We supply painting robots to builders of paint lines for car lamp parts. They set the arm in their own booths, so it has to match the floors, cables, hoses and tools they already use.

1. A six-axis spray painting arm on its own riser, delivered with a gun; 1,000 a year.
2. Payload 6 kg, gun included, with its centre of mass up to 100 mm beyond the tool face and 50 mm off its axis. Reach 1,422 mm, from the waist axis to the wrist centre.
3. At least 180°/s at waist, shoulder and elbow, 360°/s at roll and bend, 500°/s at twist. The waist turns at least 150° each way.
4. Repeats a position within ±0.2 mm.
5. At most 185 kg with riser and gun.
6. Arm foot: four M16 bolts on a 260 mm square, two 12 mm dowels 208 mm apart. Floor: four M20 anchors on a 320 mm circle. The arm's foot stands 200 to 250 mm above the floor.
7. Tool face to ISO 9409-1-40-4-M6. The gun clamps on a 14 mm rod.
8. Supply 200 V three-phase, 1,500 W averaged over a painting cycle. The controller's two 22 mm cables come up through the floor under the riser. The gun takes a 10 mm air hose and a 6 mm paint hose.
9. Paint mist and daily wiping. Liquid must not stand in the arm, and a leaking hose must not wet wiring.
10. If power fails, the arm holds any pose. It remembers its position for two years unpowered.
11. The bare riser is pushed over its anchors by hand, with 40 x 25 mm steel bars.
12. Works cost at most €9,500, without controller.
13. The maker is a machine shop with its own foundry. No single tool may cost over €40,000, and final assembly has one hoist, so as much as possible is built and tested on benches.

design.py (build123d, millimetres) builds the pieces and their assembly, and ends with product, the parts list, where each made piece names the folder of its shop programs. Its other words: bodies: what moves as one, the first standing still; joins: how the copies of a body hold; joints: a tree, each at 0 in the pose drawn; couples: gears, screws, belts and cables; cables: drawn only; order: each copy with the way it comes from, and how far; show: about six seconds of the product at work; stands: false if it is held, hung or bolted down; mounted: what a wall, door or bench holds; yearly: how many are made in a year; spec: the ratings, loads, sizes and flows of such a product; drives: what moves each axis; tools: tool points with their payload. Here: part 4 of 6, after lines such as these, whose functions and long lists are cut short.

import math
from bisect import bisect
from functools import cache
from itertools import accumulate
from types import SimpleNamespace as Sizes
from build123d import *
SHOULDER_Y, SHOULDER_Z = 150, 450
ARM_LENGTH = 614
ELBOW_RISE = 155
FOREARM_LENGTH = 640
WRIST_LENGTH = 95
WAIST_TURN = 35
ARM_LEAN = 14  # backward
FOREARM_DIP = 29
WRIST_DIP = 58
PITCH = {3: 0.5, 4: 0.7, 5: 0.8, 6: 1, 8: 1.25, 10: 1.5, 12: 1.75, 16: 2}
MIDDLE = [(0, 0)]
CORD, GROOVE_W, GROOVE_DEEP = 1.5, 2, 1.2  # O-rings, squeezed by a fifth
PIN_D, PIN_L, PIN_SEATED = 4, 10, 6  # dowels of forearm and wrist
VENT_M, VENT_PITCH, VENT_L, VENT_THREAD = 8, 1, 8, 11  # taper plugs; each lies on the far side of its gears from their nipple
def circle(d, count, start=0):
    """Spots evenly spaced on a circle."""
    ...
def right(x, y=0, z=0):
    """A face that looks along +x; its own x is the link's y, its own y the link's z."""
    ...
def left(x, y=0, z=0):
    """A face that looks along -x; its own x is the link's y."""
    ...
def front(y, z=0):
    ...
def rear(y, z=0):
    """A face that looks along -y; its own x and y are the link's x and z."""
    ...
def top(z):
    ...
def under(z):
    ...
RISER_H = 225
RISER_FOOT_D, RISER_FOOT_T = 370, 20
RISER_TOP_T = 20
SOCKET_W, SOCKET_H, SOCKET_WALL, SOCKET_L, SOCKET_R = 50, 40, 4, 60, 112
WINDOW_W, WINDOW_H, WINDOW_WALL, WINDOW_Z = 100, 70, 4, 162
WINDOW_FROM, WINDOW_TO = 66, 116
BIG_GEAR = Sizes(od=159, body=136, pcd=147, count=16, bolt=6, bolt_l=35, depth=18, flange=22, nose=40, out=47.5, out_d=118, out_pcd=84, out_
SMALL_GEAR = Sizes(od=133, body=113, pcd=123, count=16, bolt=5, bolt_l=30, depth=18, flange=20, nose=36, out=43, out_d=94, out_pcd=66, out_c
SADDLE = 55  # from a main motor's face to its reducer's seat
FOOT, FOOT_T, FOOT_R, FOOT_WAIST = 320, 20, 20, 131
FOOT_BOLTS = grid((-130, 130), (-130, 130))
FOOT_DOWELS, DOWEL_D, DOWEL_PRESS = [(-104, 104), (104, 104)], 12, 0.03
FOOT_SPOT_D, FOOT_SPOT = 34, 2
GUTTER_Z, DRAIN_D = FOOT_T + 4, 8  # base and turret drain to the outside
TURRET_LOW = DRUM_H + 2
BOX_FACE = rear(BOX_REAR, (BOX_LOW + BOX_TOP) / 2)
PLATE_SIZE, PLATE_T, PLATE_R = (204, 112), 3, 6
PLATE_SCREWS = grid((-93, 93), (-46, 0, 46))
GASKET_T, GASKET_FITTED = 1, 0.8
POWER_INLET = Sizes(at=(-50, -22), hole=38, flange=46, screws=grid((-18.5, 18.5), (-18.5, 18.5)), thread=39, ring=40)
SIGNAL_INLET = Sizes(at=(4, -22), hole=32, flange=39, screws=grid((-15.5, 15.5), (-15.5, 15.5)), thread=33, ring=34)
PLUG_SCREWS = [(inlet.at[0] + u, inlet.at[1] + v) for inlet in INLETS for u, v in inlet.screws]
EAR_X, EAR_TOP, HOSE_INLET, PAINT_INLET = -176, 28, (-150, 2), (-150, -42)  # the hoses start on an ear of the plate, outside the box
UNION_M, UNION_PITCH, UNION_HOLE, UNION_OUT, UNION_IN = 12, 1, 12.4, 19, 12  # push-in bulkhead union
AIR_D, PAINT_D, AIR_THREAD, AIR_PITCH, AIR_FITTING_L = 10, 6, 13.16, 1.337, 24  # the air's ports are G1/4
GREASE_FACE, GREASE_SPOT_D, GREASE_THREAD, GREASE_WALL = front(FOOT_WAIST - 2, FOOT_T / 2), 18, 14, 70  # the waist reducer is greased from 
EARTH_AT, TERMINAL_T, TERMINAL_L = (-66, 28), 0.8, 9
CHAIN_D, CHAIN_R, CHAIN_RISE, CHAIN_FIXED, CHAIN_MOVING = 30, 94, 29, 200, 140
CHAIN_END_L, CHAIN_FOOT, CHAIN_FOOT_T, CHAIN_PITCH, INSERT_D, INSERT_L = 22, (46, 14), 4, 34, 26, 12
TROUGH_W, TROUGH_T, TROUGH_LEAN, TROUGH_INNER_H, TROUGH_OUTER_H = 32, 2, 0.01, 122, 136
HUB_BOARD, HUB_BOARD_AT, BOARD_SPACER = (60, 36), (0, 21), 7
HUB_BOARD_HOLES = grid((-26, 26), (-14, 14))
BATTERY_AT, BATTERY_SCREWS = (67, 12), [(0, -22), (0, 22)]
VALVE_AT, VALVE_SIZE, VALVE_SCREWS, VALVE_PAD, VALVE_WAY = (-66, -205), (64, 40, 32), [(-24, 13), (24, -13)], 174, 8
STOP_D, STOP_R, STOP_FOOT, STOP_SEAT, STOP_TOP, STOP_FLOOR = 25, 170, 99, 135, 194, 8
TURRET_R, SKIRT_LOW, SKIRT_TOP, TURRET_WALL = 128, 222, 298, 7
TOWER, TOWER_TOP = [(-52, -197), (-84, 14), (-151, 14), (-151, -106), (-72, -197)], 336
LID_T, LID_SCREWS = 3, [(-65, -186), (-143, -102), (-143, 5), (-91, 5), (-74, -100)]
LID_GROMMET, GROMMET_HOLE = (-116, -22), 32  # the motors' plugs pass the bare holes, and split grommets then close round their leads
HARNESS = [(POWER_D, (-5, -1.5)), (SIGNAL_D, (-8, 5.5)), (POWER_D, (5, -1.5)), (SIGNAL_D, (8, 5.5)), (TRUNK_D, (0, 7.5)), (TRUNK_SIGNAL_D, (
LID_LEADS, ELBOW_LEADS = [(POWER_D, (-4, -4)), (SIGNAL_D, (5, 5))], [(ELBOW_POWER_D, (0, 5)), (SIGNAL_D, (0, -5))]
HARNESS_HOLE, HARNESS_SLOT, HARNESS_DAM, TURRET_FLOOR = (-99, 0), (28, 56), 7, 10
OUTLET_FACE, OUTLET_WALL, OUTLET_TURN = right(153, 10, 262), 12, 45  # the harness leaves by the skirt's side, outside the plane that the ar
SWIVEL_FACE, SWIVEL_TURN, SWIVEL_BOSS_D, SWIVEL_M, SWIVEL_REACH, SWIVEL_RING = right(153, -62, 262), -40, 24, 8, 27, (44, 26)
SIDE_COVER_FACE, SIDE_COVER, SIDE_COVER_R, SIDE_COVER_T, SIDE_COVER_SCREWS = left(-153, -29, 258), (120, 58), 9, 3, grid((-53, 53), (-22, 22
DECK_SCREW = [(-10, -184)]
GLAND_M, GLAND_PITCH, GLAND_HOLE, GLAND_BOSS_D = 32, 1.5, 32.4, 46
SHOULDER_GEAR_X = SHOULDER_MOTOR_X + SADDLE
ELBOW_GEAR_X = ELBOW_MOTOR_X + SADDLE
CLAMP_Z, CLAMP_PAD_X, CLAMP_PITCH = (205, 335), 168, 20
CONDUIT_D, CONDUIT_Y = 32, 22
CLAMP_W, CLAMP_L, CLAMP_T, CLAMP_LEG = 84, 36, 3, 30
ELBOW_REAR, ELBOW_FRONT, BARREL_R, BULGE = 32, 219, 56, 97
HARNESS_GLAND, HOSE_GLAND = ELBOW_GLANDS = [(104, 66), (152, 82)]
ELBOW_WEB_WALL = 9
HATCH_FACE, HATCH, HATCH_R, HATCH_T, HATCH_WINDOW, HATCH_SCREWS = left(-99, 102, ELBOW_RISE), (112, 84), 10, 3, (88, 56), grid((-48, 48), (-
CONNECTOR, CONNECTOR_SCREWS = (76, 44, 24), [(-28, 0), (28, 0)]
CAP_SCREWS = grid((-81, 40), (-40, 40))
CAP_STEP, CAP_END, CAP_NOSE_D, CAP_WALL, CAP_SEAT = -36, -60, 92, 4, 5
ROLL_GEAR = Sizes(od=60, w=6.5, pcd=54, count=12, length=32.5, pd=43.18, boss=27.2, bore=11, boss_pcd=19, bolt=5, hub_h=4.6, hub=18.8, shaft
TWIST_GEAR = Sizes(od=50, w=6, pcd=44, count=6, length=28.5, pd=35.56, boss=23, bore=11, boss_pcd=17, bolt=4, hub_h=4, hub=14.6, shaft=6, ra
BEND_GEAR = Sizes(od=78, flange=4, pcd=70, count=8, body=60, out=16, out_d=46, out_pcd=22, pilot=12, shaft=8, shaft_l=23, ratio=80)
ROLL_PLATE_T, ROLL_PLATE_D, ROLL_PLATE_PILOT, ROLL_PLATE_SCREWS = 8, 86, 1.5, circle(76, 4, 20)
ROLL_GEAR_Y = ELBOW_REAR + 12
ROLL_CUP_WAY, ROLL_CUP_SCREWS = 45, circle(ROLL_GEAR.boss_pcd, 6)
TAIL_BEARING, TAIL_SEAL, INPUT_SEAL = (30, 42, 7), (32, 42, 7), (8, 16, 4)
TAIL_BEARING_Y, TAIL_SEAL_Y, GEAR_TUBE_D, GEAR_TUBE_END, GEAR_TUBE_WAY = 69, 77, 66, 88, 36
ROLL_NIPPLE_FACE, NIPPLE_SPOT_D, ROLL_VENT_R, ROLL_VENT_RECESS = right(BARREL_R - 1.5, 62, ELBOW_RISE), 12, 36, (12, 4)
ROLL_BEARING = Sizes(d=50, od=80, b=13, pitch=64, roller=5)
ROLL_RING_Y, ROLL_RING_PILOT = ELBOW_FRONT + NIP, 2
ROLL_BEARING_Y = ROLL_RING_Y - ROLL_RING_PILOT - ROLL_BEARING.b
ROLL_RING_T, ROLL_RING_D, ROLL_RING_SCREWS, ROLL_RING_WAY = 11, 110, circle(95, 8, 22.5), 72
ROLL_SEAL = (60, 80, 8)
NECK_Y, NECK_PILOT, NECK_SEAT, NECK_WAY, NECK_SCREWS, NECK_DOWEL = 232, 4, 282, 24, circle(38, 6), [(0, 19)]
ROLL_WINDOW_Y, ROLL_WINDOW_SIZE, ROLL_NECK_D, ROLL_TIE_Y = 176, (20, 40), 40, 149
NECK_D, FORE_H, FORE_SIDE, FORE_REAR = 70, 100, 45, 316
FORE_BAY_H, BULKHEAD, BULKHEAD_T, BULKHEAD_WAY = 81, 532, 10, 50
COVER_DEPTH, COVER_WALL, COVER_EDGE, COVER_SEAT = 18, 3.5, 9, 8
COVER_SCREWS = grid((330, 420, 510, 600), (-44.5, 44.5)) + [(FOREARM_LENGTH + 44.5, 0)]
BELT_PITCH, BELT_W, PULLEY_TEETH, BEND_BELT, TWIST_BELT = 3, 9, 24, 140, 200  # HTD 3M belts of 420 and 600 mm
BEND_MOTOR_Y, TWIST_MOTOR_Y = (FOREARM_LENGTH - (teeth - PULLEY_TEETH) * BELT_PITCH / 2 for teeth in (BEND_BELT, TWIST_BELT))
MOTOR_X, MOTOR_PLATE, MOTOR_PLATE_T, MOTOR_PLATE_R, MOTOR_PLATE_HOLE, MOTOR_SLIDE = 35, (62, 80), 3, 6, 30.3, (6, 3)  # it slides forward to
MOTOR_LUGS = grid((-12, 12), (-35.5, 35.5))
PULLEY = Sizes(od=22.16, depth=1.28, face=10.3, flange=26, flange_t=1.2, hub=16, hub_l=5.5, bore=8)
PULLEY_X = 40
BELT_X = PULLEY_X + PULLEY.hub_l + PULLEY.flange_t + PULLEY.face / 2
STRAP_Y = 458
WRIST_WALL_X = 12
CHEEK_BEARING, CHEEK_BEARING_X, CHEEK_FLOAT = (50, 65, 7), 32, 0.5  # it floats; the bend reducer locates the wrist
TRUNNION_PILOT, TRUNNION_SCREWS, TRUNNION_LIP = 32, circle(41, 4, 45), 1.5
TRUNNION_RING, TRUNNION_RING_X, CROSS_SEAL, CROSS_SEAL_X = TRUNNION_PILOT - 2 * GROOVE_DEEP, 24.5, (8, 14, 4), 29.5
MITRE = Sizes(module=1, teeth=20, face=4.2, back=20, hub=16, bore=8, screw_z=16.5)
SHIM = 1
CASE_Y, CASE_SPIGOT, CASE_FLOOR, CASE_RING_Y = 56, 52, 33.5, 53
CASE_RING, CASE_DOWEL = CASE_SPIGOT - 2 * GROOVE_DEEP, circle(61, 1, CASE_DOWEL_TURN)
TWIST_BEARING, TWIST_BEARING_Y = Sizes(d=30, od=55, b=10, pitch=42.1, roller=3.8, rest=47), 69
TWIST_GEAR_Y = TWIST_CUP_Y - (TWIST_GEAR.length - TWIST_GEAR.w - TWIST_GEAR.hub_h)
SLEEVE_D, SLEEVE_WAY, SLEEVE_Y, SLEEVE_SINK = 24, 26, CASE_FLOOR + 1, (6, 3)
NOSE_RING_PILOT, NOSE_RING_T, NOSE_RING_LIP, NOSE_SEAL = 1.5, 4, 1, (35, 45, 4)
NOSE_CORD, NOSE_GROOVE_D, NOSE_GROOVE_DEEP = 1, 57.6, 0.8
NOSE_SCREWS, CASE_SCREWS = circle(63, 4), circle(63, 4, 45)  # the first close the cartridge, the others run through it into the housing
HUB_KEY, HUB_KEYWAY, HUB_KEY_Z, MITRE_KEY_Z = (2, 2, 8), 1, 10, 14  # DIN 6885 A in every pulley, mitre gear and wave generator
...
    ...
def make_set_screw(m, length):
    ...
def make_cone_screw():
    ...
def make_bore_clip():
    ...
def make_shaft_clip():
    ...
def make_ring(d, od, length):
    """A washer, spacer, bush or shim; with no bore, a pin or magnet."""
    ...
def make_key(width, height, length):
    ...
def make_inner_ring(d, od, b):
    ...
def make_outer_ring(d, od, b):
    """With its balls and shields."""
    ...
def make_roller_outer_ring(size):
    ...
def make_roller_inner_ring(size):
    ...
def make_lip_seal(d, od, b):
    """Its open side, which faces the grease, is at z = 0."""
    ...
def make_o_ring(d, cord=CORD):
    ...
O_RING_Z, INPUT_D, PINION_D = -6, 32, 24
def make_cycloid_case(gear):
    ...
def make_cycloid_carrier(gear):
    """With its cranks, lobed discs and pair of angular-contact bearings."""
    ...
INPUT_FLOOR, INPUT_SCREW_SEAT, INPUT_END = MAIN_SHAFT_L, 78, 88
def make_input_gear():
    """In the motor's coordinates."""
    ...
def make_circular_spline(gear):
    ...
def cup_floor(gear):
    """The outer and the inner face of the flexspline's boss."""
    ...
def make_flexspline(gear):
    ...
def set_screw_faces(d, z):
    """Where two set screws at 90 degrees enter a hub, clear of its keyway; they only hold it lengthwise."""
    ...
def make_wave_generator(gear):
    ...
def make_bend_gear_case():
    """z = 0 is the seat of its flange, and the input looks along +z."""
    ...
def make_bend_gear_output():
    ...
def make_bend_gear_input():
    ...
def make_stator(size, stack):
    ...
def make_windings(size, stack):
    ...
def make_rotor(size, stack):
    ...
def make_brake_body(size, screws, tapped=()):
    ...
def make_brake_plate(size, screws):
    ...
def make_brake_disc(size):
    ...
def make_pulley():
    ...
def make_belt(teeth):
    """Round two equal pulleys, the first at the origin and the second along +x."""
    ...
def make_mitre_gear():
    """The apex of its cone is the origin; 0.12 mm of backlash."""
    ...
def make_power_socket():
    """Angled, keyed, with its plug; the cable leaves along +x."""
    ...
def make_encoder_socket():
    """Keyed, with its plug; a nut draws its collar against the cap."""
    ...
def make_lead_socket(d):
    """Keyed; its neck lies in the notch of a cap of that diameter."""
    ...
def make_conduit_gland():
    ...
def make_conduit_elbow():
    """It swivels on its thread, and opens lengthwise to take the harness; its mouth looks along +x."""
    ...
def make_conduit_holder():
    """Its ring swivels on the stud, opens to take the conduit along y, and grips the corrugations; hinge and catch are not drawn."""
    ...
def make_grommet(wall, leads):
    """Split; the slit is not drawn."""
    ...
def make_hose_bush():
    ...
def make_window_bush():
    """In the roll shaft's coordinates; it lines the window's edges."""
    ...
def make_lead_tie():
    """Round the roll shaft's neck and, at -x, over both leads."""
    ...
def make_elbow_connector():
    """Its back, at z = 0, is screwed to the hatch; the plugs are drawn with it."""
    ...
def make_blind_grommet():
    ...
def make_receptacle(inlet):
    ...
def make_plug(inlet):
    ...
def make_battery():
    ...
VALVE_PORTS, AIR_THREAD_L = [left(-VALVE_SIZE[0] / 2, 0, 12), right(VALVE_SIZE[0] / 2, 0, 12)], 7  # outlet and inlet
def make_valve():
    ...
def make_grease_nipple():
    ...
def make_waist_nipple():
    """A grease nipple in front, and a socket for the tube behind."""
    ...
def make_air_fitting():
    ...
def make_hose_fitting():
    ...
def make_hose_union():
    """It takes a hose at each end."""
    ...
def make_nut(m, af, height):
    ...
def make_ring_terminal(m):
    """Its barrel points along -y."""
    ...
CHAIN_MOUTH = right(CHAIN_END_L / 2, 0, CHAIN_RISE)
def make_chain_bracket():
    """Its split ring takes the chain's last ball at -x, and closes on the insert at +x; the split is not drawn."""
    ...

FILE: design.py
def make_chain_insert():
    with BuildPart() as insert:
        add(spindle(steps(-INSERT_L, (INSERT_D, 0), (CHAIN_D - 2, 2), edge=0)))
        for d, (lane, level) in HARNESS:
            bore(top(2), d, INSERT_L + 2, [(lane, -level)])
    return insert.part


def make_harness_bush():
    """It stands over the turret's floor, so that what runs in there leaves by the drains."""
    with BuildPart() as bush:
        add(block(top(0), slot(HARNESS_SLOT), TURRET_FLOOR + HARNESS_DAM))
        add(block(under(0), slot(HARNESS_SLOT, -1.5), 1))
        skim(top(-1), slot(HARNESS_SLOT, 1.5), TURRET_FLOOR + HARNESS_DAM + 1)
    return bush.part


STRAP_X = FORE_SIDE + COVER_DEPTH


def make_hose_strap():
    """It runs round the forearm and, on the left, over both hoses."""
    w, h = STRAP_X, FORE_H / 2
    inside = [(w, -h), (w, h), (-w, h), (-w, h - 14), (-w - AIR_D - 1, 11), (-w - AIR_D - 1, -11), (-w, 14 - h), (-w, -h)]
    with BuildPart() as strap:
        extrude(outline(inside, 9.2, -1.2), amount=5)
        extrude(outline(inside, 8), amount=5, mode=Mode.SUBTRACT)
        add(block(Plane.XY, oblong((7, 5), 1, (0, FORE_H / 2 + 3)), 5))
    return strap.part


GUN_SCREW_FACE = right(GUN_BODY[0] / 2, 0, -GUN_GRIP / 2)


def make_spray_gun():
    """The origin is the end of its rod; it sprays along -y."""
    with BuildPart() as gun:
        add(block(top(-GUN_GRIP), oblong(GUN_BODY[:2], 5, (0, -10)), GUN_BODY[2] + 14, 0, 3))
        add(turned([(0, 0), (17, 0), (17, 14), (13, 16), (13, 22), (4, 24), (0, 24)], rear(-10 - GUN_BODY[1] / 2, 8)))
        for x in (-10, 10):
            add(block(rear(-30 - GUN_BODY[1] / 2, 8), oblong((5, 8), 1.5, (x, 0)), 12, 4))
        add(spindle(steps(0, (30, 16), (10, 20), (20, 32), edge=1)).moved(front(GUN_BODY[1] / 2 - 10, 8).location))
        bore(under(-GUN_GRIP), ROD_BORE, GUN_GRIP)
        bore(GUN_SCREW_FACE, 6, GUN_BODY[0] / 2)
        bore(under(-GUN_GRIP), AIR_THREAD, AIR_THREAD_L + 3, GUN_PORTS[:1])
        bore(under(-GUN_GRIP), 6, 7, GUN_PORTS[1:])
    return gun.part


# Where the links stand

RISER = Rot(0, 0, -WAIST_TURN)
TURRET = Pos(0, 0, RISER_H)
BASE = TURRET * RISER
ARM = TURRET * Pos(0, SHOULDER_Y, SHOULDER_Z) * Rot(ARM_LEAN, 0, 0)
ELBOW = ARM * Pos(0, 0, ARM_LENGTH) * Rot(-ARM_LEAN - FOREARM_DIP, 0, 0)
FORE = ELBOW * Pos(0, 0, ELBOW_RISE)
WRIST = FORE * Pos(0, FOREARM_LENGTH, 0) * Rot(-WRIST_DIP, 0, 0)


def on(frame, face, z=0, turn=0):
    return frame * face.location * Pos(0, 0, z) * Rot(0, 0, turn)


def each(frames, spots=MIDDLE, z=0):
    return [frame * Pos(x, y, z) for frame in frames for x, y in spots]


FLIP = Rot(0, 180, 0)
PLATE, PLATE_BACK = on(BASE, BOX_FACE, GASKET_FITTED + PLATE_T), on(BASE, BOX_FACE, GASKET_FITTED)
CHAIN_ENDS = [BASE * Pos(0, 0, GUTTER_Z + TROUGH_T) * FIXED_END, TURRET * Pos(0, 0, TURRET_LOW) * MOVING_END * Rot(180, 0, 0)]
BATTERY_BOARD, BATTERY = PLATE_BACK * Pos(*HUB_BOARD_AT) * FLIP, PLATE_BACK * Pos(*BATTERY_AT) * FLIP
CASES = [on(TURRET, WAIST_GEAR_FACE), on(TURRET, SHOULDER_GEAR_FACE), on(ELBOW, ELBOW_GEAR_FACE)]
CARRIERS = [on(BASE, WAIST_GEAR_FACE), on(ARM, right(SHOULDER_GEAR_X)), on(ARM, right(ELBOW_GEAR_X, 0, ARM_LENGTH))]
GEARS, STACKS = [BIG_GEAR, BIG_GEAR, SMALL_GEAR], [SHORT_STACK, LONG_STACK, SHORT_STACK]
HUB_BACKS = [carrier * Pos(0, 0, gear.out + gear.hub) for carrier, gear in zip(CARRIERS, GEARS)]
MOTORS = [case * Pos(0, 0, -SADDLE) * Rot(0, 0, turn) for case, turn in zip(CASES, (180, 0, 0))]
SHORT_MOTORS = [MOTORS[0], MOTORS[2]]
SHIELDS = [on(motor, back_of(housing_length(stack))) for motor, stack in zip(MOTORS, STACKS)]
BRAKES = each(SHIELDS, z=SHIELD_T)
COVER_ENDS = each(BRAKES, z=BRAKE_COVER_L)
POWER_SOCKETS = [on(brake, POWER_SOCKET_FACE, turn=turn) for brake, turn in zip(BRAKES, (-135, 0, 180))]
ENCODER_SOCKETS = [on(end, ENCODER_SOCKET_FACE) for end in COVER_ENDS]
SMALL_MOTORS = [on(FORE, front(ELBOW_REAR - ROLL_PLATE_T), turn=-90), *[on(FORE, side(sign * MOTOR_X, y), turn=90 * sign) for side, sign, y in FORE_MOTORS]]
SMALL_SHIELDS = [on(motor, back_of(SMALL_L)) for motor in SMALL_MOTORS]
SMALL_BRAKES = each(SMALL_SHIELDS, z=SMALL_SHIELD_T)
ENCODER_SEATS = COVER_ENDS + each(SMALL_BRAKES, z=SMALL_BRAKE.length)
MOTOR_PLATES = [on(FORE, side(sign * MOTOR_X, y)) for side, sign, y in FORE_MOTORS]
ROLL, ROLL_SET = on(FORE, front(0)), on(ELBOW, ROLL_GEAR_FACE)
NOSE, CROSS, TWIST_SET = on(WRIST, front(0)), on(WRIST, left(0)), on(WRIST, rear(TWIST_GEAR_Y))
BEND_SET, BEND_OUT = on(FORE, BEND_FACE), on(WRIST, right(MOTOR_X))
PULLEYS = [on(FORE, side(sign * PULLEY_X, y), turn=turn) for side, sign, motor_y in FORE_MOTORS for y, turn in ((motor_y, 90 * sign), (FOREARM_LENGTH, 0))]
MITRES = CROSS_AXLE, TWIST_AXLE = on(FORE, left(0, FOREARM_LENGTH)), NOSE * Rot(0, 0, WRIST_DIP + 180 / MITRE.teeth)
ROLL_INPUT, TWIST_INPUT = SMALL_MOTORS[0] * Pos(0, 0, ROLL_GEAR_Y - ELBOW_REAR + ROLL_PLATE_T) * FLIP, TWIST_AXLE * Pos(0, 0, TWIST_HUB_Y)
KEYED = [*((shaft, DRIVE_KEY) for shaft in [*SMALL_MOTORS, BEND_SET]), *((CROSS_AXLE, key) for key in CROSS_KEYS), *((TWIST_AXLE, key) for key in TWIST_KEYS)]
ROLL_PLATE_AT = ROLL * Pos(0, 0, ELBOW_REAR - ROLL_PLATE_T)
VENTS = [on(TURRET, WAIST_VENT, -1), on(TURRET, SHOULDER_VENT, -1), on(ELBOW, ELBOW_VENT, -1), on(ROLL_PLATE_AT, ROLL_VENT), on(WRIST, WRIST_VENT, -1)]
NIPPLES = [*HUB_BACKS[1:], on(ELBOW, ROLL_NIPPLE_FACE), on(NOSE, WRIST_NIPPLE_FACE)]
COVERS = [on(FORE, side(sign * FORE_SIDE)) for side, sign, _ in FORE_MOTORS]
CLAMP_X = CLAMP_PAD_X + CONDUIT_D
CLAMPS = [on(ARM, left(CLAMP_X + CLAMP_T, 0, z)) for z in CLAMP_Z]
GLANDS, OUTLET = [PLATE * Pos(*HOSE_INLET), *each([on(ELBOW, ELBOW_GEAR_FACE)], ELBOW_GLANDS)], on(TURRET, OUTLET_FACE, turn=OUTLET_TURN)
SWIVEL, TURRET_SIDE = on(TURRET, SWIVEL_FACE, turn=SWIVEL_TURN), on(TURRET, SIDE_COVER_FACE)
STOP, VALVE, ELBOW_HATCH = BASE * Pos(0, -STOP_R, STOP_FOOT), BASE * Pos(*VALVE_AT, VALVE_PAD), on(ELBOW, HATCH_FACE)
EARTH, MOTOR_EARTHS = PLATE_BACK * Pos(*EARTH_AT) * FLIP, each([on(motor, SMALL_EARTH_FACE) for motor in SMALL_MOTORS], SMALL_EARTH)
HOLDER = NOSE * Pos(0, 0, WRIST_LENGTH)
ROD = HOLDER * Pos(0, 0, HOLDER_H - ROD_SEATED)
GUN = ROD * ROD_END
GUN_FITTINGS = each([on(GUN, under(-GUN_GRIP))], GUN_PORTS)
AIR_FITTINGS = [GUN_FITTINGS[0], *(on(VALVE, face) for face in VALVE_PORTS)]
BEVEL_BEARINGS = [CROSS * Pos(0, 0, MITRE_SEAT), CROSS * Pos(0, 0, TRUNNION_END - BEVEL_BEARING[2]), NOSE * Pos(0, 0, MITRE_SEAT), NOSE * Pos(0, 0, SLEEVE_FLOOR - BEVEL_BEARING[2])]


def set_screws(frames, bore_d, z, length):
    return [on(frame, face, length) for frame in frames for face in set_screw_faces(bore_d, z)]


def copies(piece, places):
    return [place * piece for place in places]


if __name__ == "__main__":
    assembly = Compound(children=[
        RISER * make_riser_foot(),  # Riser foot-1
        RISER * make_riser_tube(),  # Riser tube-1
        RISER * Pos(0, 0, RISER_FOOT_T) * make_riser_collar(),  # Riser collar-1
        *copies(make_riser_socket(), [on(RISER * Rot(0, 0, 90 * k), right(SOCKET_R, 0, RISER_FOOT_T + SOCKET_H / 2)) for k in range(4)]),  # Riser socket
        on(RISER, rear(-WINDOW_FROM, WINDOW_Z)) * make_window_frame(),  # Window frame-1
        RISER * Pos(0, 0, RISER_TUBE_TOP) * make_riser_plate(),  # Riser plate-1
        *copies(make_ring(0, DOWEL_D, 30), each([BASE], FOOT_DOWELS, -RISER_TOP_T)),  # Base dowel

        BASE * make_base(),  # Base-1
        STOP * make_stop_pin(),  # Stop pin-1
        STOP * Pos(0, 0, -STOP_FLOOR) * FLIP * make_cap_screw(6, 20),  # Stop screw-1
        *copies(make_ring(17, 30, 3), each([BASE], FOOT_BOLTS, FOOT_T - FOOT_SPOT)),  # Base washer
        *copies(make_cap_screw(16, 40), each([BASE], FOOT_BOLTS, FOOT_T - FOOT_SPOT + 3)),  # Base bolt
        on(BASE, BOX_FACE) * make_plate_gasket(),  # Plate gasket-1
        PLATE_BACK * make_connector_plate(),  # Connector plate-1
        *copies(make_cap_screw(5, 12), each([PLATE], PLATE_SCREWS)),  # Plate screw
        PLATE * Pos(*POWER_INLET.at) * make_receptacle(POWER_INLET),  # Power receptacle-1
        PLATE * Pos(*SIGNAL_INLET.at) * make_receptacle(SIGNAL_INLET),  # Receptacle-1
        PLATE * Pos(*POWER_INLET.at, GROOVE_DEEP / 2) * make_o_ring(POWER_INLET.ring),  # Power receptacle O-ring-1
        PLATE * Pos(*SIGNAL_INLET.at, GROOVE_DEEP / 2) * make_o_ring(SIGNAL_INLET.ring),  # Receptacle O-ring-1
        *copies(make_cap_screw(3, 6), each([PLATE], PLUG_SCREWS, 3)),  # Receptacle screw
        PLATE * Pos(*POWER_INLET.at) * make_plug(POWER_INLET),  # Power plug-1
        PLATE * Pos(*SIGNAL_INLET.at) * make_plug(SIGNAL_INLET),  # Supply plug-1
        PLATE_BACK * Pos(*HOSE_INLET) * FLIP * make_nut(GLAND_M, 36, 5),  # Gland nut-1
        PLATE * Pos(*PAINT_INLET) * make_hose_union(),  # Hose union-1
        PLATE_BACK * Pos(*PAINT_INLET) * FLIP * make_nut(UNION_M, 17, 4),  # Union nut-1
        on(BASE, GREASE_FACE) * make_waist_nipple(),  # Waist nipple-1
        PLATE * Pos(*EARTH_AT) * make_cap_screw(5, 10),  # Earth screw-1
        EARTH * make_ring_terminal(5),  # Earth terminal-1
        EARTH * Pos(0, 0, TERMINAL_T) * make_nut(5, 8, 4.7),  # Earth nut-1
        BASE * Pos(0, 0, GUTTER_Z) * make_chain_trough(),  # Chain trough-1
        *copies(make_chain_bracket(), CHAIN_ENDS),  # Chain bracket
        *copies(make_chain_insert(), [on(end, CHAIN_MOUTH) for end in CHAIN_ENDS]),  # Chain insert
        *copies(make_cap_screw(5, 14), each(CHAIN_ENDS, CHAIN_SCREWS, CHAIN_FOOT_T)),  # Chain screw
        BATTERY_BOARD * Pos(0, 0, BOARD_SPACER) * make_battery_board(),  # Battery board-1
        *copies(make_ring(3.2, 6, BOARD_SPACER), each([BATTERY_BOARD], HUB_BOARD_HOLES)),  # Board spacer
        *copies(make_cap_screw(3, 12), each([BATTERY_BOARD], HUB_BOARD_HOLES, BOARD_SPACER + BOARD_T)),  # Board screw
        BATTERY * make_battery(),  # Battery-1
        *copies(make_cap_screw(3, 6), each([BATTERY], BATTERY_SCREWS, 3)),  # Battery screw
        VALVE * make_valve(),  # Gun valve-1
        *copies(make_cap_screw(4, 30), each([VALVE], VALVE_SCREWS, VALVE_SIZE[2] - 8)),  # Valve screw

        TURRET * make_turret(),  # Turret-1
        TURRET * Pos(0, 0, TOWER_TOP) * make_harness_lid(),  # Harness lid-1
        *copies(make_cap_screw(5, 12), each([TURRET], LID_SCREWS, TOWER_TOP + LID_T)),  # Lid screw
        TURRET * Pos(*LID_GROMMET, TOWER_TOP + LID_T) * make_grommet(LID_T, LID_LEADS),  # Lid grommet-1
        TURRET * Pos(*HARNESS_HOLE, TURRET_LOW) * make_harness_bush(),  # Harness bush-1
        TURRET_SIDE * make_side_cover(),  # Side cover-1
        *copies(make_cap_screw(5, 12), each([TURRET_SIDE], SIDE_COVER_SCREWS, SIDE_COVER_T)),  # Side cover screw
        TURRET * Pos(*DECK_SCREW[0], SKIRT_TOP) * make_cap_screw(6, 8),  # Deck screw-1
        OUTLET * make_conduit_elbow(),  # Conduit elbow-1
        SWIVEL * make_conduit_holder(),  # Conduit holder-1
        *copies(make_conduit_gland(), GLANDS),  # Conduit gland

        *copies(make_cycloid_case(BIG_GEAR), CASES[:2]),  # Reducer case
        *copies(make_cycloid_carrier(BIG_GEAR), CARRIERS[:2]),  # Reducer carrier
        *copies(make_input_gear(), MOTORS[:2]),  # Reducer input gear
        *copies(make_o_ring(BIG_GEAR.body - 3.2, 2), each(CASES[:2], z=O_RING_Z)),  # Reducer O-ring
        *copies(make_cap_screw(BIG_GEAR.bolt, BIG_GEAR.bolt_l), each(CASES[:2], circle(BIG_GEAR.pcd, BIG_GEAR.count, 180 / BIG_GEAR.count), BIG_GEAR.flange)),  # Case screw
        *copies(make_ring(*BIG_GEAR.washer), each(HUB_BACKS[:2], circle(BIG_GEAR.out_pcd, BIG_GEAR.out_count))),  # Carrier washer
        *copies(make_cap_screw(BIG_GEAR.out_bolt, BIG_GEAR.out_bolt_l), each(HUB_BACKS[:2], circle(BIG_GEAR.out_pcd, BIG_GEAR.out_count), BIG_GEAR.washer[2])),  # Carrier screw
        CASES[2] * make_cycloid_case(SMALL_GEAR),  # Elbow reducer case-1
        CARRIERS[2] * make_cycloid_carrier(SMALL_GEAR),  # Elbow reducer carrier-1
        MOTORS[2] * make_input_gear(),  # Elbow reducer input gear-1
        CASES[2] * Pos(0, 0, O_RING_Z) * make_o_ring(SMALL_GEAR.body - 3.2, 2),  # Elbow reducer O-ring-1
        *copies(make_cap_screw(SMALL_GEAR.bolt, SMALL_GEAR.bolt_l), each(CASES[2:], circle(SMALL_GEAR.pcd, SMALL_GEAR.count, 180 / SMALL_GEAR.count), SMALL_GEAR.flange)),  # Elbow case screw
        *copies(make_ring(*SMALL_GEAR.washer), each(HUB_BACKS[2:], circle(SMALL_GEAR.out_pcd, SMALL_GEAR.out_count))),  # Elbow carrier washer
        *copies(make_cap_screw(SMALL_GEAR.out_bolt, SMALL_GEAR.out_bolt_l), each(HUB_BACKS[2:], circle(SMALL_GEAR.out_pcd, SMALL_GEAR.out_count), SMALL_GEAR.washer[2])),  # Elbow carrier screw
        *copies(make_grease_nipple(), NIPPLES),  # Grease nipple
        *copies(make_set_screw(VENT_M, VENT_L), VENTS),  # Vent screw

        *copies(make_motor_housing(), SHORT_MOTORS),  # Motor housing
        MOTORS[1] * make_long_motor_housing(),  # Long motor housing-1
        *copies(make_motor_shaft(), SHORT_MOTORS),  # Motor shaft
        MOTORS[1] * make_long_motor_shaft(),  # Long motor shaft-1
        *copies(make_stator(MAIN_STATOR, SHORT_STACK), each(SHORT_MOTORS, z=MAIN_STATOR.z - SHORT_STACK)),  # Stator
        *copies(make_windings(MAIN_STATOR, SHORT_STACK), each(SHORT_MOTORS, z=MAIN_STATOR.z - SHORT_STACK)),  # Windings
        *copies(make_rotor(MAIN_STATOR, SHORT_STACK), each(SHORT_MOTORS, z=MAIN_STATOR.z - SHORT_STACK)),  # Rotor
        MOTORS[1] * Pos(0, 0, MAIN_STATOR.z - LONG_STACK) * make_stator(MAIN_STATOR, LONG_STACK),  # Long stator-1
        MOTORS[1] * Pos(0, 0, MAIN_STATOR.z - LONG_STACK) * make_windings(MAIN_STATOR, LONG_STACK),  # Long windings-1
        MOTORS[1] * Pos(0, 0, MAIN_STATOR.z - LONG_STACK) * make_rotor(MAIN_STATOR, LONG_STACK),  # Long rotor-1
        *copies(make_rotor_hub(), each(MOTORS, z=MAIN_STATOR.z - SHORT_STACK) + each(MOTORS[1:2], z=MAIN_STATOR.z - LONG_STACK)),  # Rotor hub
        *copies(make_inner_ring(*MAIN_FRONT), each(MOTORS, z=FRONT_BEARING_Z)),  # Front bearing inner
        *copies(make_outer_ring(*MAIN_FRONT), each(MOTORS, z=FRONT_BEARING_Z)),  # Front bearing outer
        *copies(make_inner_ring(*MAIN_REAR), each(SHIELDS, z=-SHIELD_BOSS - MAIN_SPRING[2])),  # Rear bearing inner
        *copies(make_outer_ring(*MAIN_REAR), each(SHIELDS, z=-SHIELD_BOSS - MAIN_SPRING[2])),  # Rear bearing outer
        *copies(make_ring(*MAIN_SPRING), each(SHIELDS, z=MAIN_REAR[2] - SHIELD_BOSS - MAIN_SPRING[2])),  # Wave washer
        *copies(make_ring(MOTOR_LEAD_D - 1.4, MOTOR_LEAD_D, SHIELD_T + SHIELD_PILOT), each(SHIELDS, MOTOR_LEAD_HOLE, -SHIELD_PILOT)),  # Lead bush
        *copies(make_lip_seal(*MAIN_SEAL), [motor * Pos(0, 0, MOTOR_SPIGOT_H) * FLIP for motor in MOTORS]),  # Motor seal
        *copies(make_end_shield(), SHIELDS),  # End shield
        *copies(make_key(*BRAKE_KEY), [on(motor, key_floor(MAIN_BRAKE.bore, BRAKE_KEY, brake_key_z(stack))) for motor, stack in zip(MOTORS, STACKS)]),  # Brake key
        *copies(make_brake_disc(MAIN_BRAKE), BRAKES),  # Brake disc

        *copies(make_brake_plate(MAIN_BRAKE, BRAKE_SCREWS), BRAKES),  # Brake plate
        *copies(make_brake_body(MAIN_BRAKE, BRAKE_SCREWS), BRAKES),  # Brake coil
        *copies(make_cap_screw(5, 50), each(BRAKES, BRAKE_SCREWS, MAIN_BRAKE.length)),  # Brake screw
        *copies(make_brake_cover(), BRAKES),  # Brake cover
        *copies(make_cap_screw(4, TIE_L), each(BRAKES, MOTOR_TIES, BRAKE_COVER_SEAT)),  # Tie screw
        *copies(make_power_socket(), POWER_SOCKETS),  # Power socket
        *copies(make_o_ring(POWER_SOCKET_RING), each(POWER_SOCKETS, z=GROOVE_DEEP / 2)),  # Power socket O-ring
        *copies(make_magnet_holder(), each(ENCODER_SEATS, z=-SHAFT_SHORT)),  # Magnet holder
        *copies(make_ring(0, MAGNET_D, MAGNET_H), each(ENCODER_SEATS, z=MAGNET_HOLDER_L - SHAFT_SHORT - MAGNET_SUNK)),  # Encoder magnet
        *copies(make_ring(3.2, 6, ENCODER_SPACER), each(ENCODER_SEATS, ENCODER_SCREWS)),  # Encoder spacer
        *copies(make_encoder_board(), [at * FLIP for at in each(ENCODER_SEATS, z=ENCODER_SPACER + BOARD_T)]),  # Encoder board
        *copies(make_cap_screw(3, 12), each(ENCODER_SEATS, ENCODER_SCREWS, ENCODER_SPACER + BOARD_T)),  # Encoder screw
        *copies(make_encoder_socket(), ENCODER_SOCKETS),  # Encoder socket
        *copies(make_o_ring(ENCODER_SOCKET.ring), each(ENCODER_SOCKETS, z=GROOVE_DEEP / 2)),  # Encoder socket O-ring
        *copies(make_nut(ENCODER_SOCKET.m, *ENCODER_SOCKET.nut), [at * FLIP for at in each(ENCODER_SOCKETS, z=-CAP_T)]),  # Encoder socket nut
        *copies(make_o_ring(ENCODER_CAP_RING), each(COVER_ENDS, z=GROOVE_DEEP / 2)),  # Encoder cap O-ring
        *copies(make_encoder_cap(), COVER_ENDS),  # Encoder cap
        *copies(make_cap_screw(3, 8), each(COVER_ENDS, ENCODER_CAP_SCREWS, CAP_FOOT_T)),  # Encoder cap screw
        *copies(make_key(*MAIN_KEY), [on(motor, key_floor(MAIN_SHAFT_D, MAIN_KEY, MAIN_KEY_Z)) for motor in MOTORS]),  # Shaft key
        *copies(make_cap_screw(6, 50), each(MOTORS, z=INPUT_SCREW_SEAT)),  # Input gear screw
        *copies(make_cap_screw(8, 25), each([on(motor, back_of(MOTOR_FLANGE_T)) for motor in MOTORS], MOTOR_BOLTS)),  # Motor bolt

        ARM * make_lower_arm(),  # Lower arm-1
        *copies(make_ring(5.3, 9, CONDUIT_D), each([on(ARM, right(CLAMP_PAD_X))], CLAMP_SCREWS)),  # Clamp spacer
        *copies(make_conduit_clamp(), CLAMPS),  # Conduit clamp
        *copies(make_cap_screw(5, 45), each([on(ARM, right(CLAMP_X + CLAMP_T))], CLAMP_SCREWS)),  # Clamp screw

        ELBOW * make_elbow(),  # Elbow housing-1
        ELBOW * make_elbow_cover(),  # Elbow cover-1
        *copies(make_cap_screw(5, 12), each([on(ELBOW, ELBOW_REAR_FACE)], CAP_SCREWS, CAP_SEAT)),  # Elbow cover screw
        on(ELBOW, LEAD_FACE) * make_grommet(ELBOW_WEB_WALL, ELBOW_LEADS),  # Elbow grommet-1
        on(ELBOW, HOSE_FACE) * make_hose_bush(),  # Hose bush-1
        ELBOW_HATCH * make_elbow_hatch(),  # Elbow hatch-1
        ELBOW_HATCH * make_elbow_connector(),  # Elbow connector-1
        *copies(make_cap_screw(4, 10), each([ELBOW_HATCH], HATCH_SCREWS + CONNECTOR_SCREWS, HATCH_T)),  # Hatch screw
        ROLL_PLATE_AT * make_roll_motor_plate(),  # Roll motor plate-1
        ROLL_PLATE_AT * Pos(0, 0, ROLL_PLATE_T + 0.2) * FLIP * make_lip_seal(*INPUT_SEAL),  # Input seal-1
        *copies(make_countersunk_screw(14), each([ROLL], SMALL_BOLTS, ELBOW_REAR)),  # Roll motor screw
        *copies(make_cap_screw(4, 14), each([on(ELBOW, ELBOW_REAR_FACE)], ROLL_PLATE_SCREWS, ROLL_PLATE_T)),  # Roll plate screw
        ROLL_SET * make_circular_spline(ROLL_GEAR),  # Roll circular spline-1
        ROLL_SET * make_flexspline(ROLL_GEAR),  # Roll flexspline-1
        ROLL_INPUT * make_wave_generator(ROLL_GEAR),  # Roll wave generator-1
        *copies(make_set_screw(3, 5), set_screws([ROLL_INPUT], ROLL_GEAR.shaft, ROLL_GEAR.w + ROLL_GEAR.hub_h / 2, 5)),  # Roll set screw
        *copies(make_cap_screw(3, 12), each([ROLL_SET], ROLL_GEAR_SCREWS, ROLL_GEAR.w)),  # Roll spline screw
        *copies(make_cap_screw(ROLL_GEAR.bolt, 12), each([ROLL_SET], ROLL_CUP_SCREWS, cup_floor(ROLL_GEAR)[1])),  # Roll cup screw
        ROLL * make_roll_shaft(),  # Roll shaft-1
        ROLL * make_window_bush(),  # Window bush-1
        ROLL * Pos(0, 0, ROLL_TIE_Y) * make_lead_tie(),  # Lead tie-1
        ROLL * Pos(0, 0, TAIL_BEARING_Y) * make_inner_ring(*TAIL_BEARING),  # Tail bearing inner-1
        ROLL * Pos(0, 0, TAIL_BEARING_Y) * make_outer_ring(*TAIL_BEARING),  # Tail bearing outer-1
        ROLL * Pos(0, 0, TAIL_SEAL_Y) * make_lip_seal(*TAIL_SEAL),  # Tail seal-1
        ROLL * Pos(0, 0, ROLL_BEARING_Y) * make_roller_inner_ring(ROLL_BEARING),  # Roll bearing inner-1
        ROLL * Pos(0, 0, ROLL_BEARING_Y) * make_roller_outer_ring(ROLL_BEARING),  # Roll bearing outer-1
        ROLL * Pos(0, 0, NECK_Y - ROLL_SLEEVE_L) * make_roll_sleeve(),  # Roll sleeve-1
        ROLL * Pos(0, 0, ROLL_RING_Y) * make_roll_ring(),  # Roll ring-1
        ROLL * Pos(0, 0, ROLL_RING_Y + ROLL_RING_T - ROLL_SEAL[2]) * make_lip_seal(*ROLL_SEAL),  # Roll seal-1
        *copies(make_cap_screw(4, 14), each([ROLL], ROLL_RING_SCREWS, ROLL_RING_Y + ROLL_RING_T - ROLL_RING_SINK[1])),  # Roll ring screw

        FORE * make_forearm(),  # Forearm-1
        *copies(make_cap_screw(6, 60), each([ROLL], NECK_SCREWS, NECK_SEAT)),  # Neck screw
        *copies(make_ring(0, PIN_D, PIN_L), each([on(ROLL, ROLL_SHAFT_FRONT)], SHAFT_DOWEL, -PIN_SEATED) + each([on(WRIST, right(BEND_OUT_X))], BEND_DOWELS, -PIN_SEATED) + each([NOSE], CASE_DOWEL, CASE_Y - PIN_SEATED)),  # Link dowel
        on(FORE, front(BULKHEAD + BULKHEAD_T)) * make_blind_grommet(),  # Bulkhead plug-1
        *copies(make_motor_plate(), MOTOR_PLATES),  # Motor plate
        *copies(make_cap_screw(4, 10), each(MOTOR_PLATES, SMALL_BOLTS, MOTOR_PLATE_T)),  # Wrist motor screw
        *copies(make_cap_screw(4, 10), each(MOTOR_PLATES, MOTOR_LUGS, MOTOR_PLATE_T)),  # Tension screw
        *copies(make_key(*HUB_KEY), [on(shaft, key_floor(d, HUB_KEY, z)) for shaft, (d, z) in KEYED]),  # Hub key
        *copies(make_pulley(), PULLEYS),  # Pulley
        *copies(make_set_screw(3, 4), set_screws(PULLEYS, PULLEY.bore, PULLEY.hub_l / 2, 4)),  # Pulley set screw
        on(FORE, right(BELT_X, BEND_MOTOR_Y)) * make_belt(BEND_BELT),  # Bend belt-1
        on(FORE, left(-BELT_X, TWIST_MOTOR_Y)) * make_belt(TWIST_BELT),  # Twist belt-1
        *copies(make_fork_cover(), COVERS),  # Fork cover
        *copies(make_cap_screw(4, 14), each(COVERS, COVER_SCREWS, COVER_SEAT)),  # Fork cover screw
        on(FORE, front(STRAP_Y)) * FLIP * Rot(0, 0, 180) * make_hose_strap(),  # Hose strap-1

        *copies(make_wrist_motor_housing(), SMALL_MOTORS),  # Wrist motor housing
        *copies(make_wrist_motor_shaft(), SMALL_MOTORS),  # Wrist motor shaft
        *copies(make_stator(SMALL_STATOR, SMALL_STACK), each(SMALL_MOTORS, z=SMALL_STATOR.z - SMALL_STACK)),  # Wrist stator
        *copies(make_windings(SMALL_STATOR, SMALL_STACK), each(SMALL_MOTORS, z=SMALL_STATOR.z - SMALL_STACK)),  # Wrist windings
        *copies(make_rotor(SMALL_STATOR, SMALL_STACK), each(SMALL_MOTORS, z=SMALL_STATOR.z - SMALL_STACK)),  # Wrist rotor
        *copies(make_inner_ring(*SMALL_FRONT), each(SMALL_MOTORS, z=SMALL_BEARING_Z)),  # Wrist front bearing inner
        *copies(make_outer_ring(*SMALL_FRONT), each(SMALL_MOTORS, z=SMALL_BEARING_Z)),  # Wrist front bearing outer
        *copies(make_bore_clip(), each(SMALL_MOTORS, z=BORE_CLIP_Z)),  # Wrist bore clip
        *copies(make_shaft_clip(), each(SMALL_MOTORS, z=SMALL_BEARING_END)),  # Wrist shaft clip
        *copies(make_inner_ring(*SMALL_REAR), each(SMALL_SHIELDS, z=-SMALL_PILOT - SMALL_SPRING[2])),  # Wrist rear bearing inner
        *copies(make_outer_ring(*SMALL_REAR), each(SMALL_SHIELDS, z=-SMALL_PILOT - SMALL_SPRING[2])),  # Wrist rear bearing outer
        *copies(make_ring(*SMALL_SPRING), each(SMALL_SHIELDS, z=SMALL_REAR[2] - SMALL_PILOT - SMALL_SPRING[2])),  # Wrist wave washer
        *copies(make_ring(SMALL_LEAD_D - 1, SMALL_LEAD_D, SMALL_SHIELD_T + SMALL_PILOT), each(SMALL_SHIELDS, SMALL_LEAD_HOLE, -SMALL_PILOT)),  # Wrist lead bush
        *copies(make_ring_terminal(3), MOTOR_EARTHS),  # Wrist earth terminal
        *copies(make_cap_screw(3, 6), each(MOTOR_EARTHS, z=TERMINAL_T)),  # Wrist earth screw
        *copies(make_wrist_motor_shield(), SMALL_SHIELDS),  # Wrist motor shield
        *copies(make_key(*SMALL_KEY), [on(motor, key_floor(SMALL_BRAKE.bore, SMALL_KEY, SMALL_KEY_Z)) for motor in SMALL_MOTORS]),  # Wrist brake key
        *copies(make_brake_disc(SMALL_BRAKE), SMALL_BRAKES),  # Wrist brake disc
        *copies(make_brake_plate(SMALL_BRAKE, SMALL_BRAKE_SCREWS), SMALL_BRAKES),  # Wrist brake plate
        *copies(make_brake_body(SMALL_BRAKE, SMALL_BRAKE_SCREWS, ENCODER_SCREWS), SMALL_BRAKES),  # Wrist brake coil
        *copies(make_cap_screw(3, 30), each(ENCODER_SEATS[3:], SMALL_BRAKE_SCREWS)),  # Wrist brake screw
        *copies(make_lead_socket(SMALL_COVER_D), SMALL_BRAKES),  # Wrist motor socket
        *copies(make_wrist_motor_cover(), SMALL_BRAKES),  # Wrist motor cover
        *copies(make_cap_screw(3, 6), each(SMALL_BRAKES, SMALL_COVER_SCREWS, CAP_FOOT_T)),  # Wrist cover screw
        *copies(make_cap_screw(3, 12), each(SMALL_BRAKES, SMALL_BOLTS)),  # Wrist tie screw

        WRIST * make_wrist(),  # Wrist housing-1
        BEND_SET * make_bend_gear_case(),  # Bend reducer case-1
        BEND_OUT * make_bend_gear_output(),  # Bend reducer output-1
        BEND_SET * make_bend_gear_input(),  # Bend reducer input-1
        *copies(make_cap_screw(3, 10), each([BEND_SET], BEND_SCREWS, BEND_GEAR.flange)),  # Bend case screw
        *copies(make_cap_screw(4, 10), each([on(WRIST, left(WRIST_WALL_X + BEND_SINK[1]))], BEND_OUT_SCREWS)),  # Bend output screw
        CROSS * make_trunnion(),  # Trunnion-1
        CROSS * Pos(0, 0, TRUNNION_RING_X) * make_o_ring(TRUNNION_RING),  # Trunnion O-ring-1
        CROSS * Pos(0, 0, CROSS_SEAL_X) * make_lip_seal(*CROSS_SEAL),  # Cross seal-1
        *copies(make_cap_screw(3, 20), each([CROSS], TRUNNION_SCREWS, TRUNNION_END + TRUNNION_LIP)),  # Trunnion screw
        CROSS * Pos(0, 0, CHEEK_BEARING_X) * make_inner_ring(*CHEEK_BEARING),  # Cheek bearing inner-1
        CROSS * Pos(0, 0, CHEEK_BEARING_X) * make_outer_ring(*CHEEK_BEARING),  # Cheek bearing outer-1
        CROSS_AXLE * make_cross_shaft(),  # Cross shaft-1
        TWIST_AXLE * make_twist_shaft(),  # Twist shaft-1
        *copies(make_inner_ring(*BEVEL_BEARING), BEVEL_BEARINGS),  # Bevel bearing inner
        *copies(make_outer_ring(*BEVEL_BEARING), BEVEL_BEARINGS),  # Bevel bearing outer
        *copies(make_ring(8, 10.5, SHIM), each(MITRES, z=MITRE.back)),  # Bevel shim
        *copies(make_mitre_gear(), MITRES),  # Mitre gear
        *copies(make_set_screw(3, 4), set_screws(MITRES, MITRE.bore, MITRE.screw_z, 4)),  # Mitre set screw
        NOSE * make_twist_sleeve(),  # Twist sleeve-1
        TWIST_SET * Rot(0, 0, 30) * make_circular_spline(TWIST_GEAR),  # Twist circular spline-1
        TWIST_SET * make_flexspline(TWIST_GEAR),  # Twist flexspline-1
        TWIST_INPUT * make_wave_generator(TWIST_GEAR),  # Twist wave generator-1
        *copies(make_set_screw(3, 4), set_screws([TWIST_INPUT], TWIST_GEAR.shaft, TWIST_GEAR.w + TWIST_GEAR.hub_h / 2, 4)),  # Twist set screw
        *copies(make_cap_screw(3, 16), each([on(NOSE, under(SLEEVE_Y))], TWIST_SCREWS, -SLEEVE_SINK[1])),  # Twist spline screw
        *copies(make_cap_screw(TWIST_GEAR.bolt, 20), each([TWIST_SET], TWIST_BOSS_SCREWS, cup_floor(TWIST_GEAR)[1])),  # Twist cup screw
        NOSE * make_twist_spacer(),  # Twist spacer-1
        NOSE * make_twist_case(),  # Twist case-1
        NOSE * Pos(0, 0, CASE_RING_Y) * make_o_ring(CASE_RING),  # Twist case O-ring-1
        NOSE * Pos(0, 0, TWIST_BEARING_Y) * make_roller_inner_ring(TWIST_BEARING),  # Twist bearing inner-1
        NOSE * Pos(0, 0, TWIST_BEARING_Y) * make_roller_outer_ring(TWIST_BEARING),  # Twist bearing outer-1
        NOSE * make_nose_ring(),  # Nose ring-1
        NOSE * Pos(0, 0, NOSE_RING_Y - NOSE_GROOVE_DEEP / 2) * make_o_ring(TWIST_BEARING.od, NOSE_CORD),  # Nose O-ring-1
        NOSE * Pos(0, 0, NOSE_END - NOSE_RING_LIP - NOSE_SEAL[2]) * make_lip_seal(*NOSE_SEAL),  # Nose seal-1
        *copies(make_cap_screw(3, 10), each([NOSE], NOSE_SCREWS, NOSE_END)),  # Nose screw
        *copies(make_cap_screw(3, 35), each([NOSE], CASE_SCREWS, NOSE_END)),  # Twist case screw
        NOSE * make_tool_flange(),  # Tool flange-1

        HOLDER * Pos(*FLANGE_DOWEL[0], -6) * make_ring(0, FLANGE_DOWEL_D, 12),  # Flange dowel-1
        HOLDER * make_gun_holder(),  # Gun holder-1
        *copies(make_cap_screw(6, 16), each([HOLDER], FLANGE_BOLTS, HOLDER_T)),  # Holder screw
        ROD * make_gun_rod(),  # Gun rod-1
        GUN * make_spray_gun(),  # Spray gun-1
        *copies(make_air_fitting(), AIR_FITTINGS),  # Air fitting
        *copies(make_hose_fitting(), [GUN_FITTINGS[1], HUB_BACKS[0]]),  # Hose fitting
        *copies(make_cone_screw(), [on(ROD, face, ROD_SCREW_L - CONE_L) for face in DIMPLES]),  # Rod set screw
    ])


# The product

BLUE, BLACK, SILVER = "#2f6fd6 paint", "#1b1b1e paint", "#aeb3b5 paint"


def named(name, first=1, last=None):
    return [f"{name}-{k}" for k in range(first, (last or first) + 1)]


def share(name, k, count=1):
    """The copies of a piece that belong to the k-th of several like joints."""
    return named(name, k * count + 1, (k + 1) * count)


def point(frame, *at):
    return list((frame * Pos(*at)).position)


def way(frame, *direction):
    return list((frame * Pos(*(direction or (0, 0, 1)))).position - frame.position)


def made(name, material, finish):
    return {name: {"folder": name.lower().replace(" ", "_"), "material": material, "finish": finish}}


def threads(face, spots, d, depth, pitch=None, male=False):
    return [{"male": male, "d": d, "pitch": pitch or PITCH[d], "from": point(face.location, x, y, 0), "to": point(face.location, x, y, -depth)} for x, y in spots]


def hub_threads(hub, bore_d, z):
    return [t for face in set_screw_faces(hub, z) for t in threads(face, MIDDLE, 3, (hub - bore_d) / 2)]


def bought(what, material, finish, grams, **more):
    return {"bought": what, "material": material, "finish": finish, "grams": grams, **more}


def o_ring(prefix, d, cord=CORD):
    return {f"{prefix} O-ring": {"bought": f"ORING {d:g}x{cord:g}", "material": "rubber FKM"}}


def cycloid(prefix, gear, what, grams):
    return {f"{prefix} case": bought(what, "bearing steel", BLUE, grams[0]),
            f"{prefix} carrier": bought(what, "bearing steel", "grey steel", grams[1], threads=threads(top(gear.out), circle(gear.out_pcd, gear.out_count), gear.out_bolt, gear.out_bolt_l - gear.hub + 3)),
            f"{prefix} input gear": bought(what, "case-hardening steel", "bright steel", 280),
            f"{prefix} O-ring": {"bought": f"ORING {gear.body - 3.2:g}x2", "material": "rubber NBR"}}


def frameless(names, what, grams):
    return {name: bought(what, material, finish, g) for name, material, finish, g in zip(names, ("laminated silicon steel", "copper, potted", "steel ring with neodymium magnets"), ("steel", "copper", "nickel"), grams)}


def brake(prefix, what, grams, **tapped):
    return {f"{prefix} coil": bought(what, "mild steel S235", "zinc steel", grams[0], **tapped), f"{prefix} plate": bought(what, "mild steel S235", "grey steel", grams[1]),
            f"{prefix} disc": bought(what, "mild steel S235", "black linings", grams[2])}


def inlet_pair(names, inlet, what, grams):
    return {names[0]: bought(f"circular inlet connector, flanged, keyed, {what}", "aluminium", "grey steel", grams[0], threads=threads(top(22), MIDDLE, inlet.thread, 12, 1.5, male=True)),
            names[1]: bought(f"circular cable plug, keyed, {what}", "aluminium", "grey steel", grams[1], threads=threads(under(10), MIDDLE, inlet.thread, 12, 1.5))}


def cup_set(prefix, gear, what, grams):
    return {f"{prefix} circular spline": bought(what, "cast iron", "grey steel", grams[0]), f"{prefix} flexspline": bought(what, "alloy steel", "bright steel", grams[1]),
            f"{prefix} wave generator": bought(what, "bearing steel", "bright steel", grams[2], threads=hub_threads(gear.hub, gear.shaft, gear.w + gear.hub_h / 2))}


def bearing(prefix, what, grams=None):
    return {f"{prefix} {ring}": bought(what, "bearing steel", "bright steel", grams / 2) if grams else {"bought": what} for ring in ("inner", "outer")}


# Class 12.9. All screws and set screws go in with medium thread locker, but for the earth screws and the vent screws; those that bear on plastic are only nipped up.
CAP_SCREW_SIZES = {
    "Base bolt": "M16x40", "Stop screw": "M6x20", "Hatch screw": "M4x10", "Plate screw": "M5x12", "Receptacle screw": "M3x6", "Board screw": "M3x12", "Battery screw": "M3x6", "Valve screw": "M4x30", "Lid screw": "M5x12",
    "Case screw": "M6x35", "Carrier screw": "M10x35", "Elbow case screw": "M5x30", "Elbow carrier screw": "M8x30", "Brake screw": "M5x50", "Tie screw": "M4x40",
    "Encoder screw": "M3x12", "Encoder cap screw": "M3x8", "Input gear screw": "M6x50", "Motor bolt": "M8x25", "Clamp screw": "M5x45", "Elbow cover screw": "M5x12", "Roll plate screw": "M4x14",
    "Roll spline screw": "M3x12", "Roll cup screw": "M5x12", "Roll ring screw": "M4x14", "Neck screw": "M6x60", "Wrist motor screw": "M4x10", "Tension screw": "M4x10", "Fork cover screw": "M4x14",
    "Wrist brake screw": "M3x30", "Wrist tie screw": "M3x12", "Wrist cover screw": "M3x6", "Bend case screw": "M3x10", "Bend output screw": "M4x10", "Trunnion screw": "M3x20", "Twist spline screw": "M3x16",
    "Twist cup screw": "M4x20", "Nose screw": "M3x10", "Twist case screw": "M3x35", "Holder screw": "M6x16", "Earth screw": "M5x10", "Wrist earth screw": "M3x6", "Chain screw": "M5x14",
    "Side cover screw": "M5x12", "Deck screw": "M6x8"}
BEND_UNIT = "strain wave reducer, flat unit 17, sealed and greased for life, with crossed roller bearing, dowel holes and keyed input shaft, 80 to 1, 16 N m"
PIECES = {
    **made("Riser foot", "mild steel S235", SILVER), **made("Riser tube", "mild steel S235", SILVER), **made("Riser collar", "mild steel S235", SILVER),
    **made("Riser socket", "mild steel S235", SILVER), **made("Window frame", "mild steel S235", SILVER), **made("Riser plate", "mild steel S235", SILVER),
    **made("Base", "cast iron", BLUE), **made("Connector plate", "mild steel S235", BLUE), **made("Turret", "cast iron", BLUE), **made("Harness lid", "mild steel S235", BLUE),
    **made("Lower arm", "aluminium A356", BLUE), **made("Conduit clamp", "mild steel S235", BLACK), **made("Elbow housing", "aluminium A356", BLUE), **made("Elbow cover", "aluminium A356", BLUE),
    **made("Roll motor plate", "aluminium 6061-T6", "aluminium"), **made("Roll shaft", "steel C45", "steel"), **made("Roll sleeve", "steel C45", "steel"), **made("Roll ring", "aluminium 6061-T6", BLUE),
    **made("Forearm", "aluminium A356", BLUE), **made("Fork cover", "aluminium A356", BLUE), **made("Motor plate", "mild steel S235", "zinc steel"), **made("Wrist housing", "aluminium A356", BLUE),
    **made("Trunnion", "aluminium 7075-T6", "aluminium"), **made("Cross shaft", "steel C45", "steel"), **made("Twist shaft", "steel C45", "steel"), **made("Twist sleeve", "aluminium 7075-T6", "aluminium"),
    **made("Twist spacer", "steel C45", "steel"), **made("Twist case", "aluminium 6061-T6", BLUE), **made("Nose ring", "aluminium 6061-T6", BLUE), **made("Tool flange", "steel C45", "blackened steel"),
    **made("Gun holder", "aluminium 7075-T6", "aluminium"), **made("Gun rod", "mild steel S235", "blackened steel"),
    **made("Motor housing", "aluminium A356", BLACK), **made("Long motor housing", "aluminium A356", BLACK), **made("Motor shaft", "steel C45", "steel"), **made("Long motor shaft", "steel C45", "steel"),

    **made("Rotor hub", "aluminium 7075-T6", "aluminium"), **made("Magnet holder", "aluminium 6061-T6", "aluminium"), **made("End shield", "mild steel S235", "blackened steel"), **made("Brake cover", "aluminium A356", BLACK), **made("Encoder cap", "PBT-GF30", "black plastic"),
    **made("Wrist motor housing", "aluminium 6063-T6", "black anodised aluminium"), **made("Wrist motor shaft", "steel C45", "steel"), **made("Wrist motor shield", "mild steel S235", "blackened steel"), **made("Wrist motor cover", "PBT-GF30", "black plastic"),
    **made("Stop pin", "structural steel S355", "zinc steel"), **made("Elbow hatch", "mild steel S235", BLUE), **made("Chain trough", "PP", "black plastic"), **made("Plate gasket", "rubber NBR", "black rubber"),
    **made("Side cover", "mild steel S235", BLUE), **made("Encoder board", "FR4", "green"), **made("Battery board", "FR4", "green"),
    **{name: {"bought": f"ISO4762 {size}", "finish": "blackened steel"} for name, size in CAP_SCREW_SIZES.items()},
    "Roll motor screw": {"bought": "ISO10642 M4x14"}, "Roll set screw": {"bought": "ISO4026 M3x5"},
    "Rod set screw": bought("set screw with cone point ISO 4027 M6 x 10", "steel", "blackened steel", 1.3, threads=threads(top(0), MIDDLE, DIMPLE_D, ROD_SCREW_L - CONE_L, male=True)),
    "Vent screw": bought("taper screw plug DIN906 M8x1, steel, hexagon socket 4", "steel", "zinc steel", 2.5, threads=threads(top(0), MIDDLE, VENT_M, VENT_L, VENT_PITCH, male=True)),
    "Wrist bore clip": bought("bore circlip DIN 472 19 x 1, groove 20 x 1.1", "spring steel", "blackened spring steel", 0.8, flexible=True),
    "Wrist shaft clip": bought("shaft circlip DIN 471 8 x 0.8, groove 7.6 x 0.9", "spring steel", "blackened spring steel", 0.24, flexible=True),
    **{name: {"bought": "ISO4026 M3x4"} for name in ("Pulley set screw", "Mitre set screw", "Twist set screw")},
    "Base washer": {"bought": "ISO7089 M16"}, "Base dowel": {"bought": "ISO2338 12x30"}, "Flange dowel": {"bought": "ISO2338 6x12"}, "Link dowel": {"bought": "ISO2338 4x10"}, "Encoder magnet": {"bought": "MAGNET 6x2.5"},
    **cycloid("Reducer", BIG_GEAR, "cycloidal reducer, two-stage, size 42, 126 to 1, 412 N m, with its angular-contact bearings, output seal and input gear", (2300, 4000)),
    **cycloid("Elbow reducer", SMALL_GEAR, "cycloidal reducer, two-stage, size 25, 126 to 1, 245 N m, with its angular-contact bearings, output seal and input gear", (1500, 2300)),
    **cup_set("Roll", ROLL_GEAR, "strain wave reducer, cup component set 17, keyed hub, 80 to 1, 22 N m", (75, 30, 45)),
    **cup_set("Twist", TWIST_GEAR, "strain wave reducer, high-torque cup component set 14, keyed hub, 50 to 1, 7 N m", (45, 18, 27)),
    "Bend reducer case": bought(BEND_UNIT, "alloy steel", "grey steel", 260), "Bend reducer output": bought(BEND_UNIT, "bearing steel", "bright steel", 130, threads=threads(under(-BEND_GEAR.out), BEND_OUT_SCREWS, 4, 8.2)),
    "Bend reducer input": bought(BEND_UNIT, "alloy steel", "bright steel", 70),
    **frameless(("Stator", "Windings", "Rotor"), "frameless servo motor 115 x 25, bore 72, 4.3 N m, wound for 200 V and 4800 rpm, 7.5 A", (549, 370, 367)),
    **frameless(("Long stator", "Long windings", "Long rotor"), "frameless servo motor 115 x 50, bore 72, 8.2 N m, wound for 200 V and 4400 rpm, 13.5 A", (1097, 370, 683)),
    **frameless(("Wrist stator", "Wrist windings", "Wrist rotor"), "frameless servo motor 50 x 14, bore 26, 0.42 N m, wound for 200 V and 5600 rpm, 1 A", (69, 43, 49)),
    **brake("Brake", "spring-applied brake 8 N m, 24 V, held at 12 V, bore 14, 103 x 42.8", (1008, 348, 144)),
    **brake("Wrist brake", "spring-applied brake 0.5 N m, 24 V, held at 12 V, bore 6, 46 x 25", (148, 29, 13), threads=threads(top(SMALL_BRAKE.length), ENCODER_SCREWS, 3, ENCODER_THREAD)),
    **bearing("Front bearing", "BEARING 6204"), **bearing("Rear bearing", "BEARING 6203"), **bearing("Wrist front bearing", "BEARING 698"), **bearing("Wrist rear bearing", "BEARING 686"), **bearing("Bevel bearing", "BEARING 688"),
    **bearing("Cheek bearing", "thin section bearing 50 x 65 x 7, radial, sealed, 6.1 kN", 52), **bearing("Roll bearing", "crossed roller bearing 50 x 80 x 13, split outer ring, sealed, 20.9 kN", 270),
    **bearing("Twist bearing", "crossed roller bearing 30 x 55 x 10, split outer ring, sealed, 8.36 kN", 120), **bearing("Tail bearing", "thin section bearing 30 x 42 x 7, radial, 2.9 kN", 25),
    "Tail seal": bought("radial shaft seal 32 x 42 x 7, form A", "rubber NBR", "black rubber", 6), "Input seal": bought("radial shaft seal 8 x 16 x 4, form A", "rubber FKM", "black rubber", 1),
    "Motor seal": bought("radial shaft seal 20 x 35 x 7, form A", "rubber NBR", "black rubber", 7), "Roll seal": bought("radial shaft seal 60 x 80 x 8, form A", "rubber NBR", "black rubber", 24),
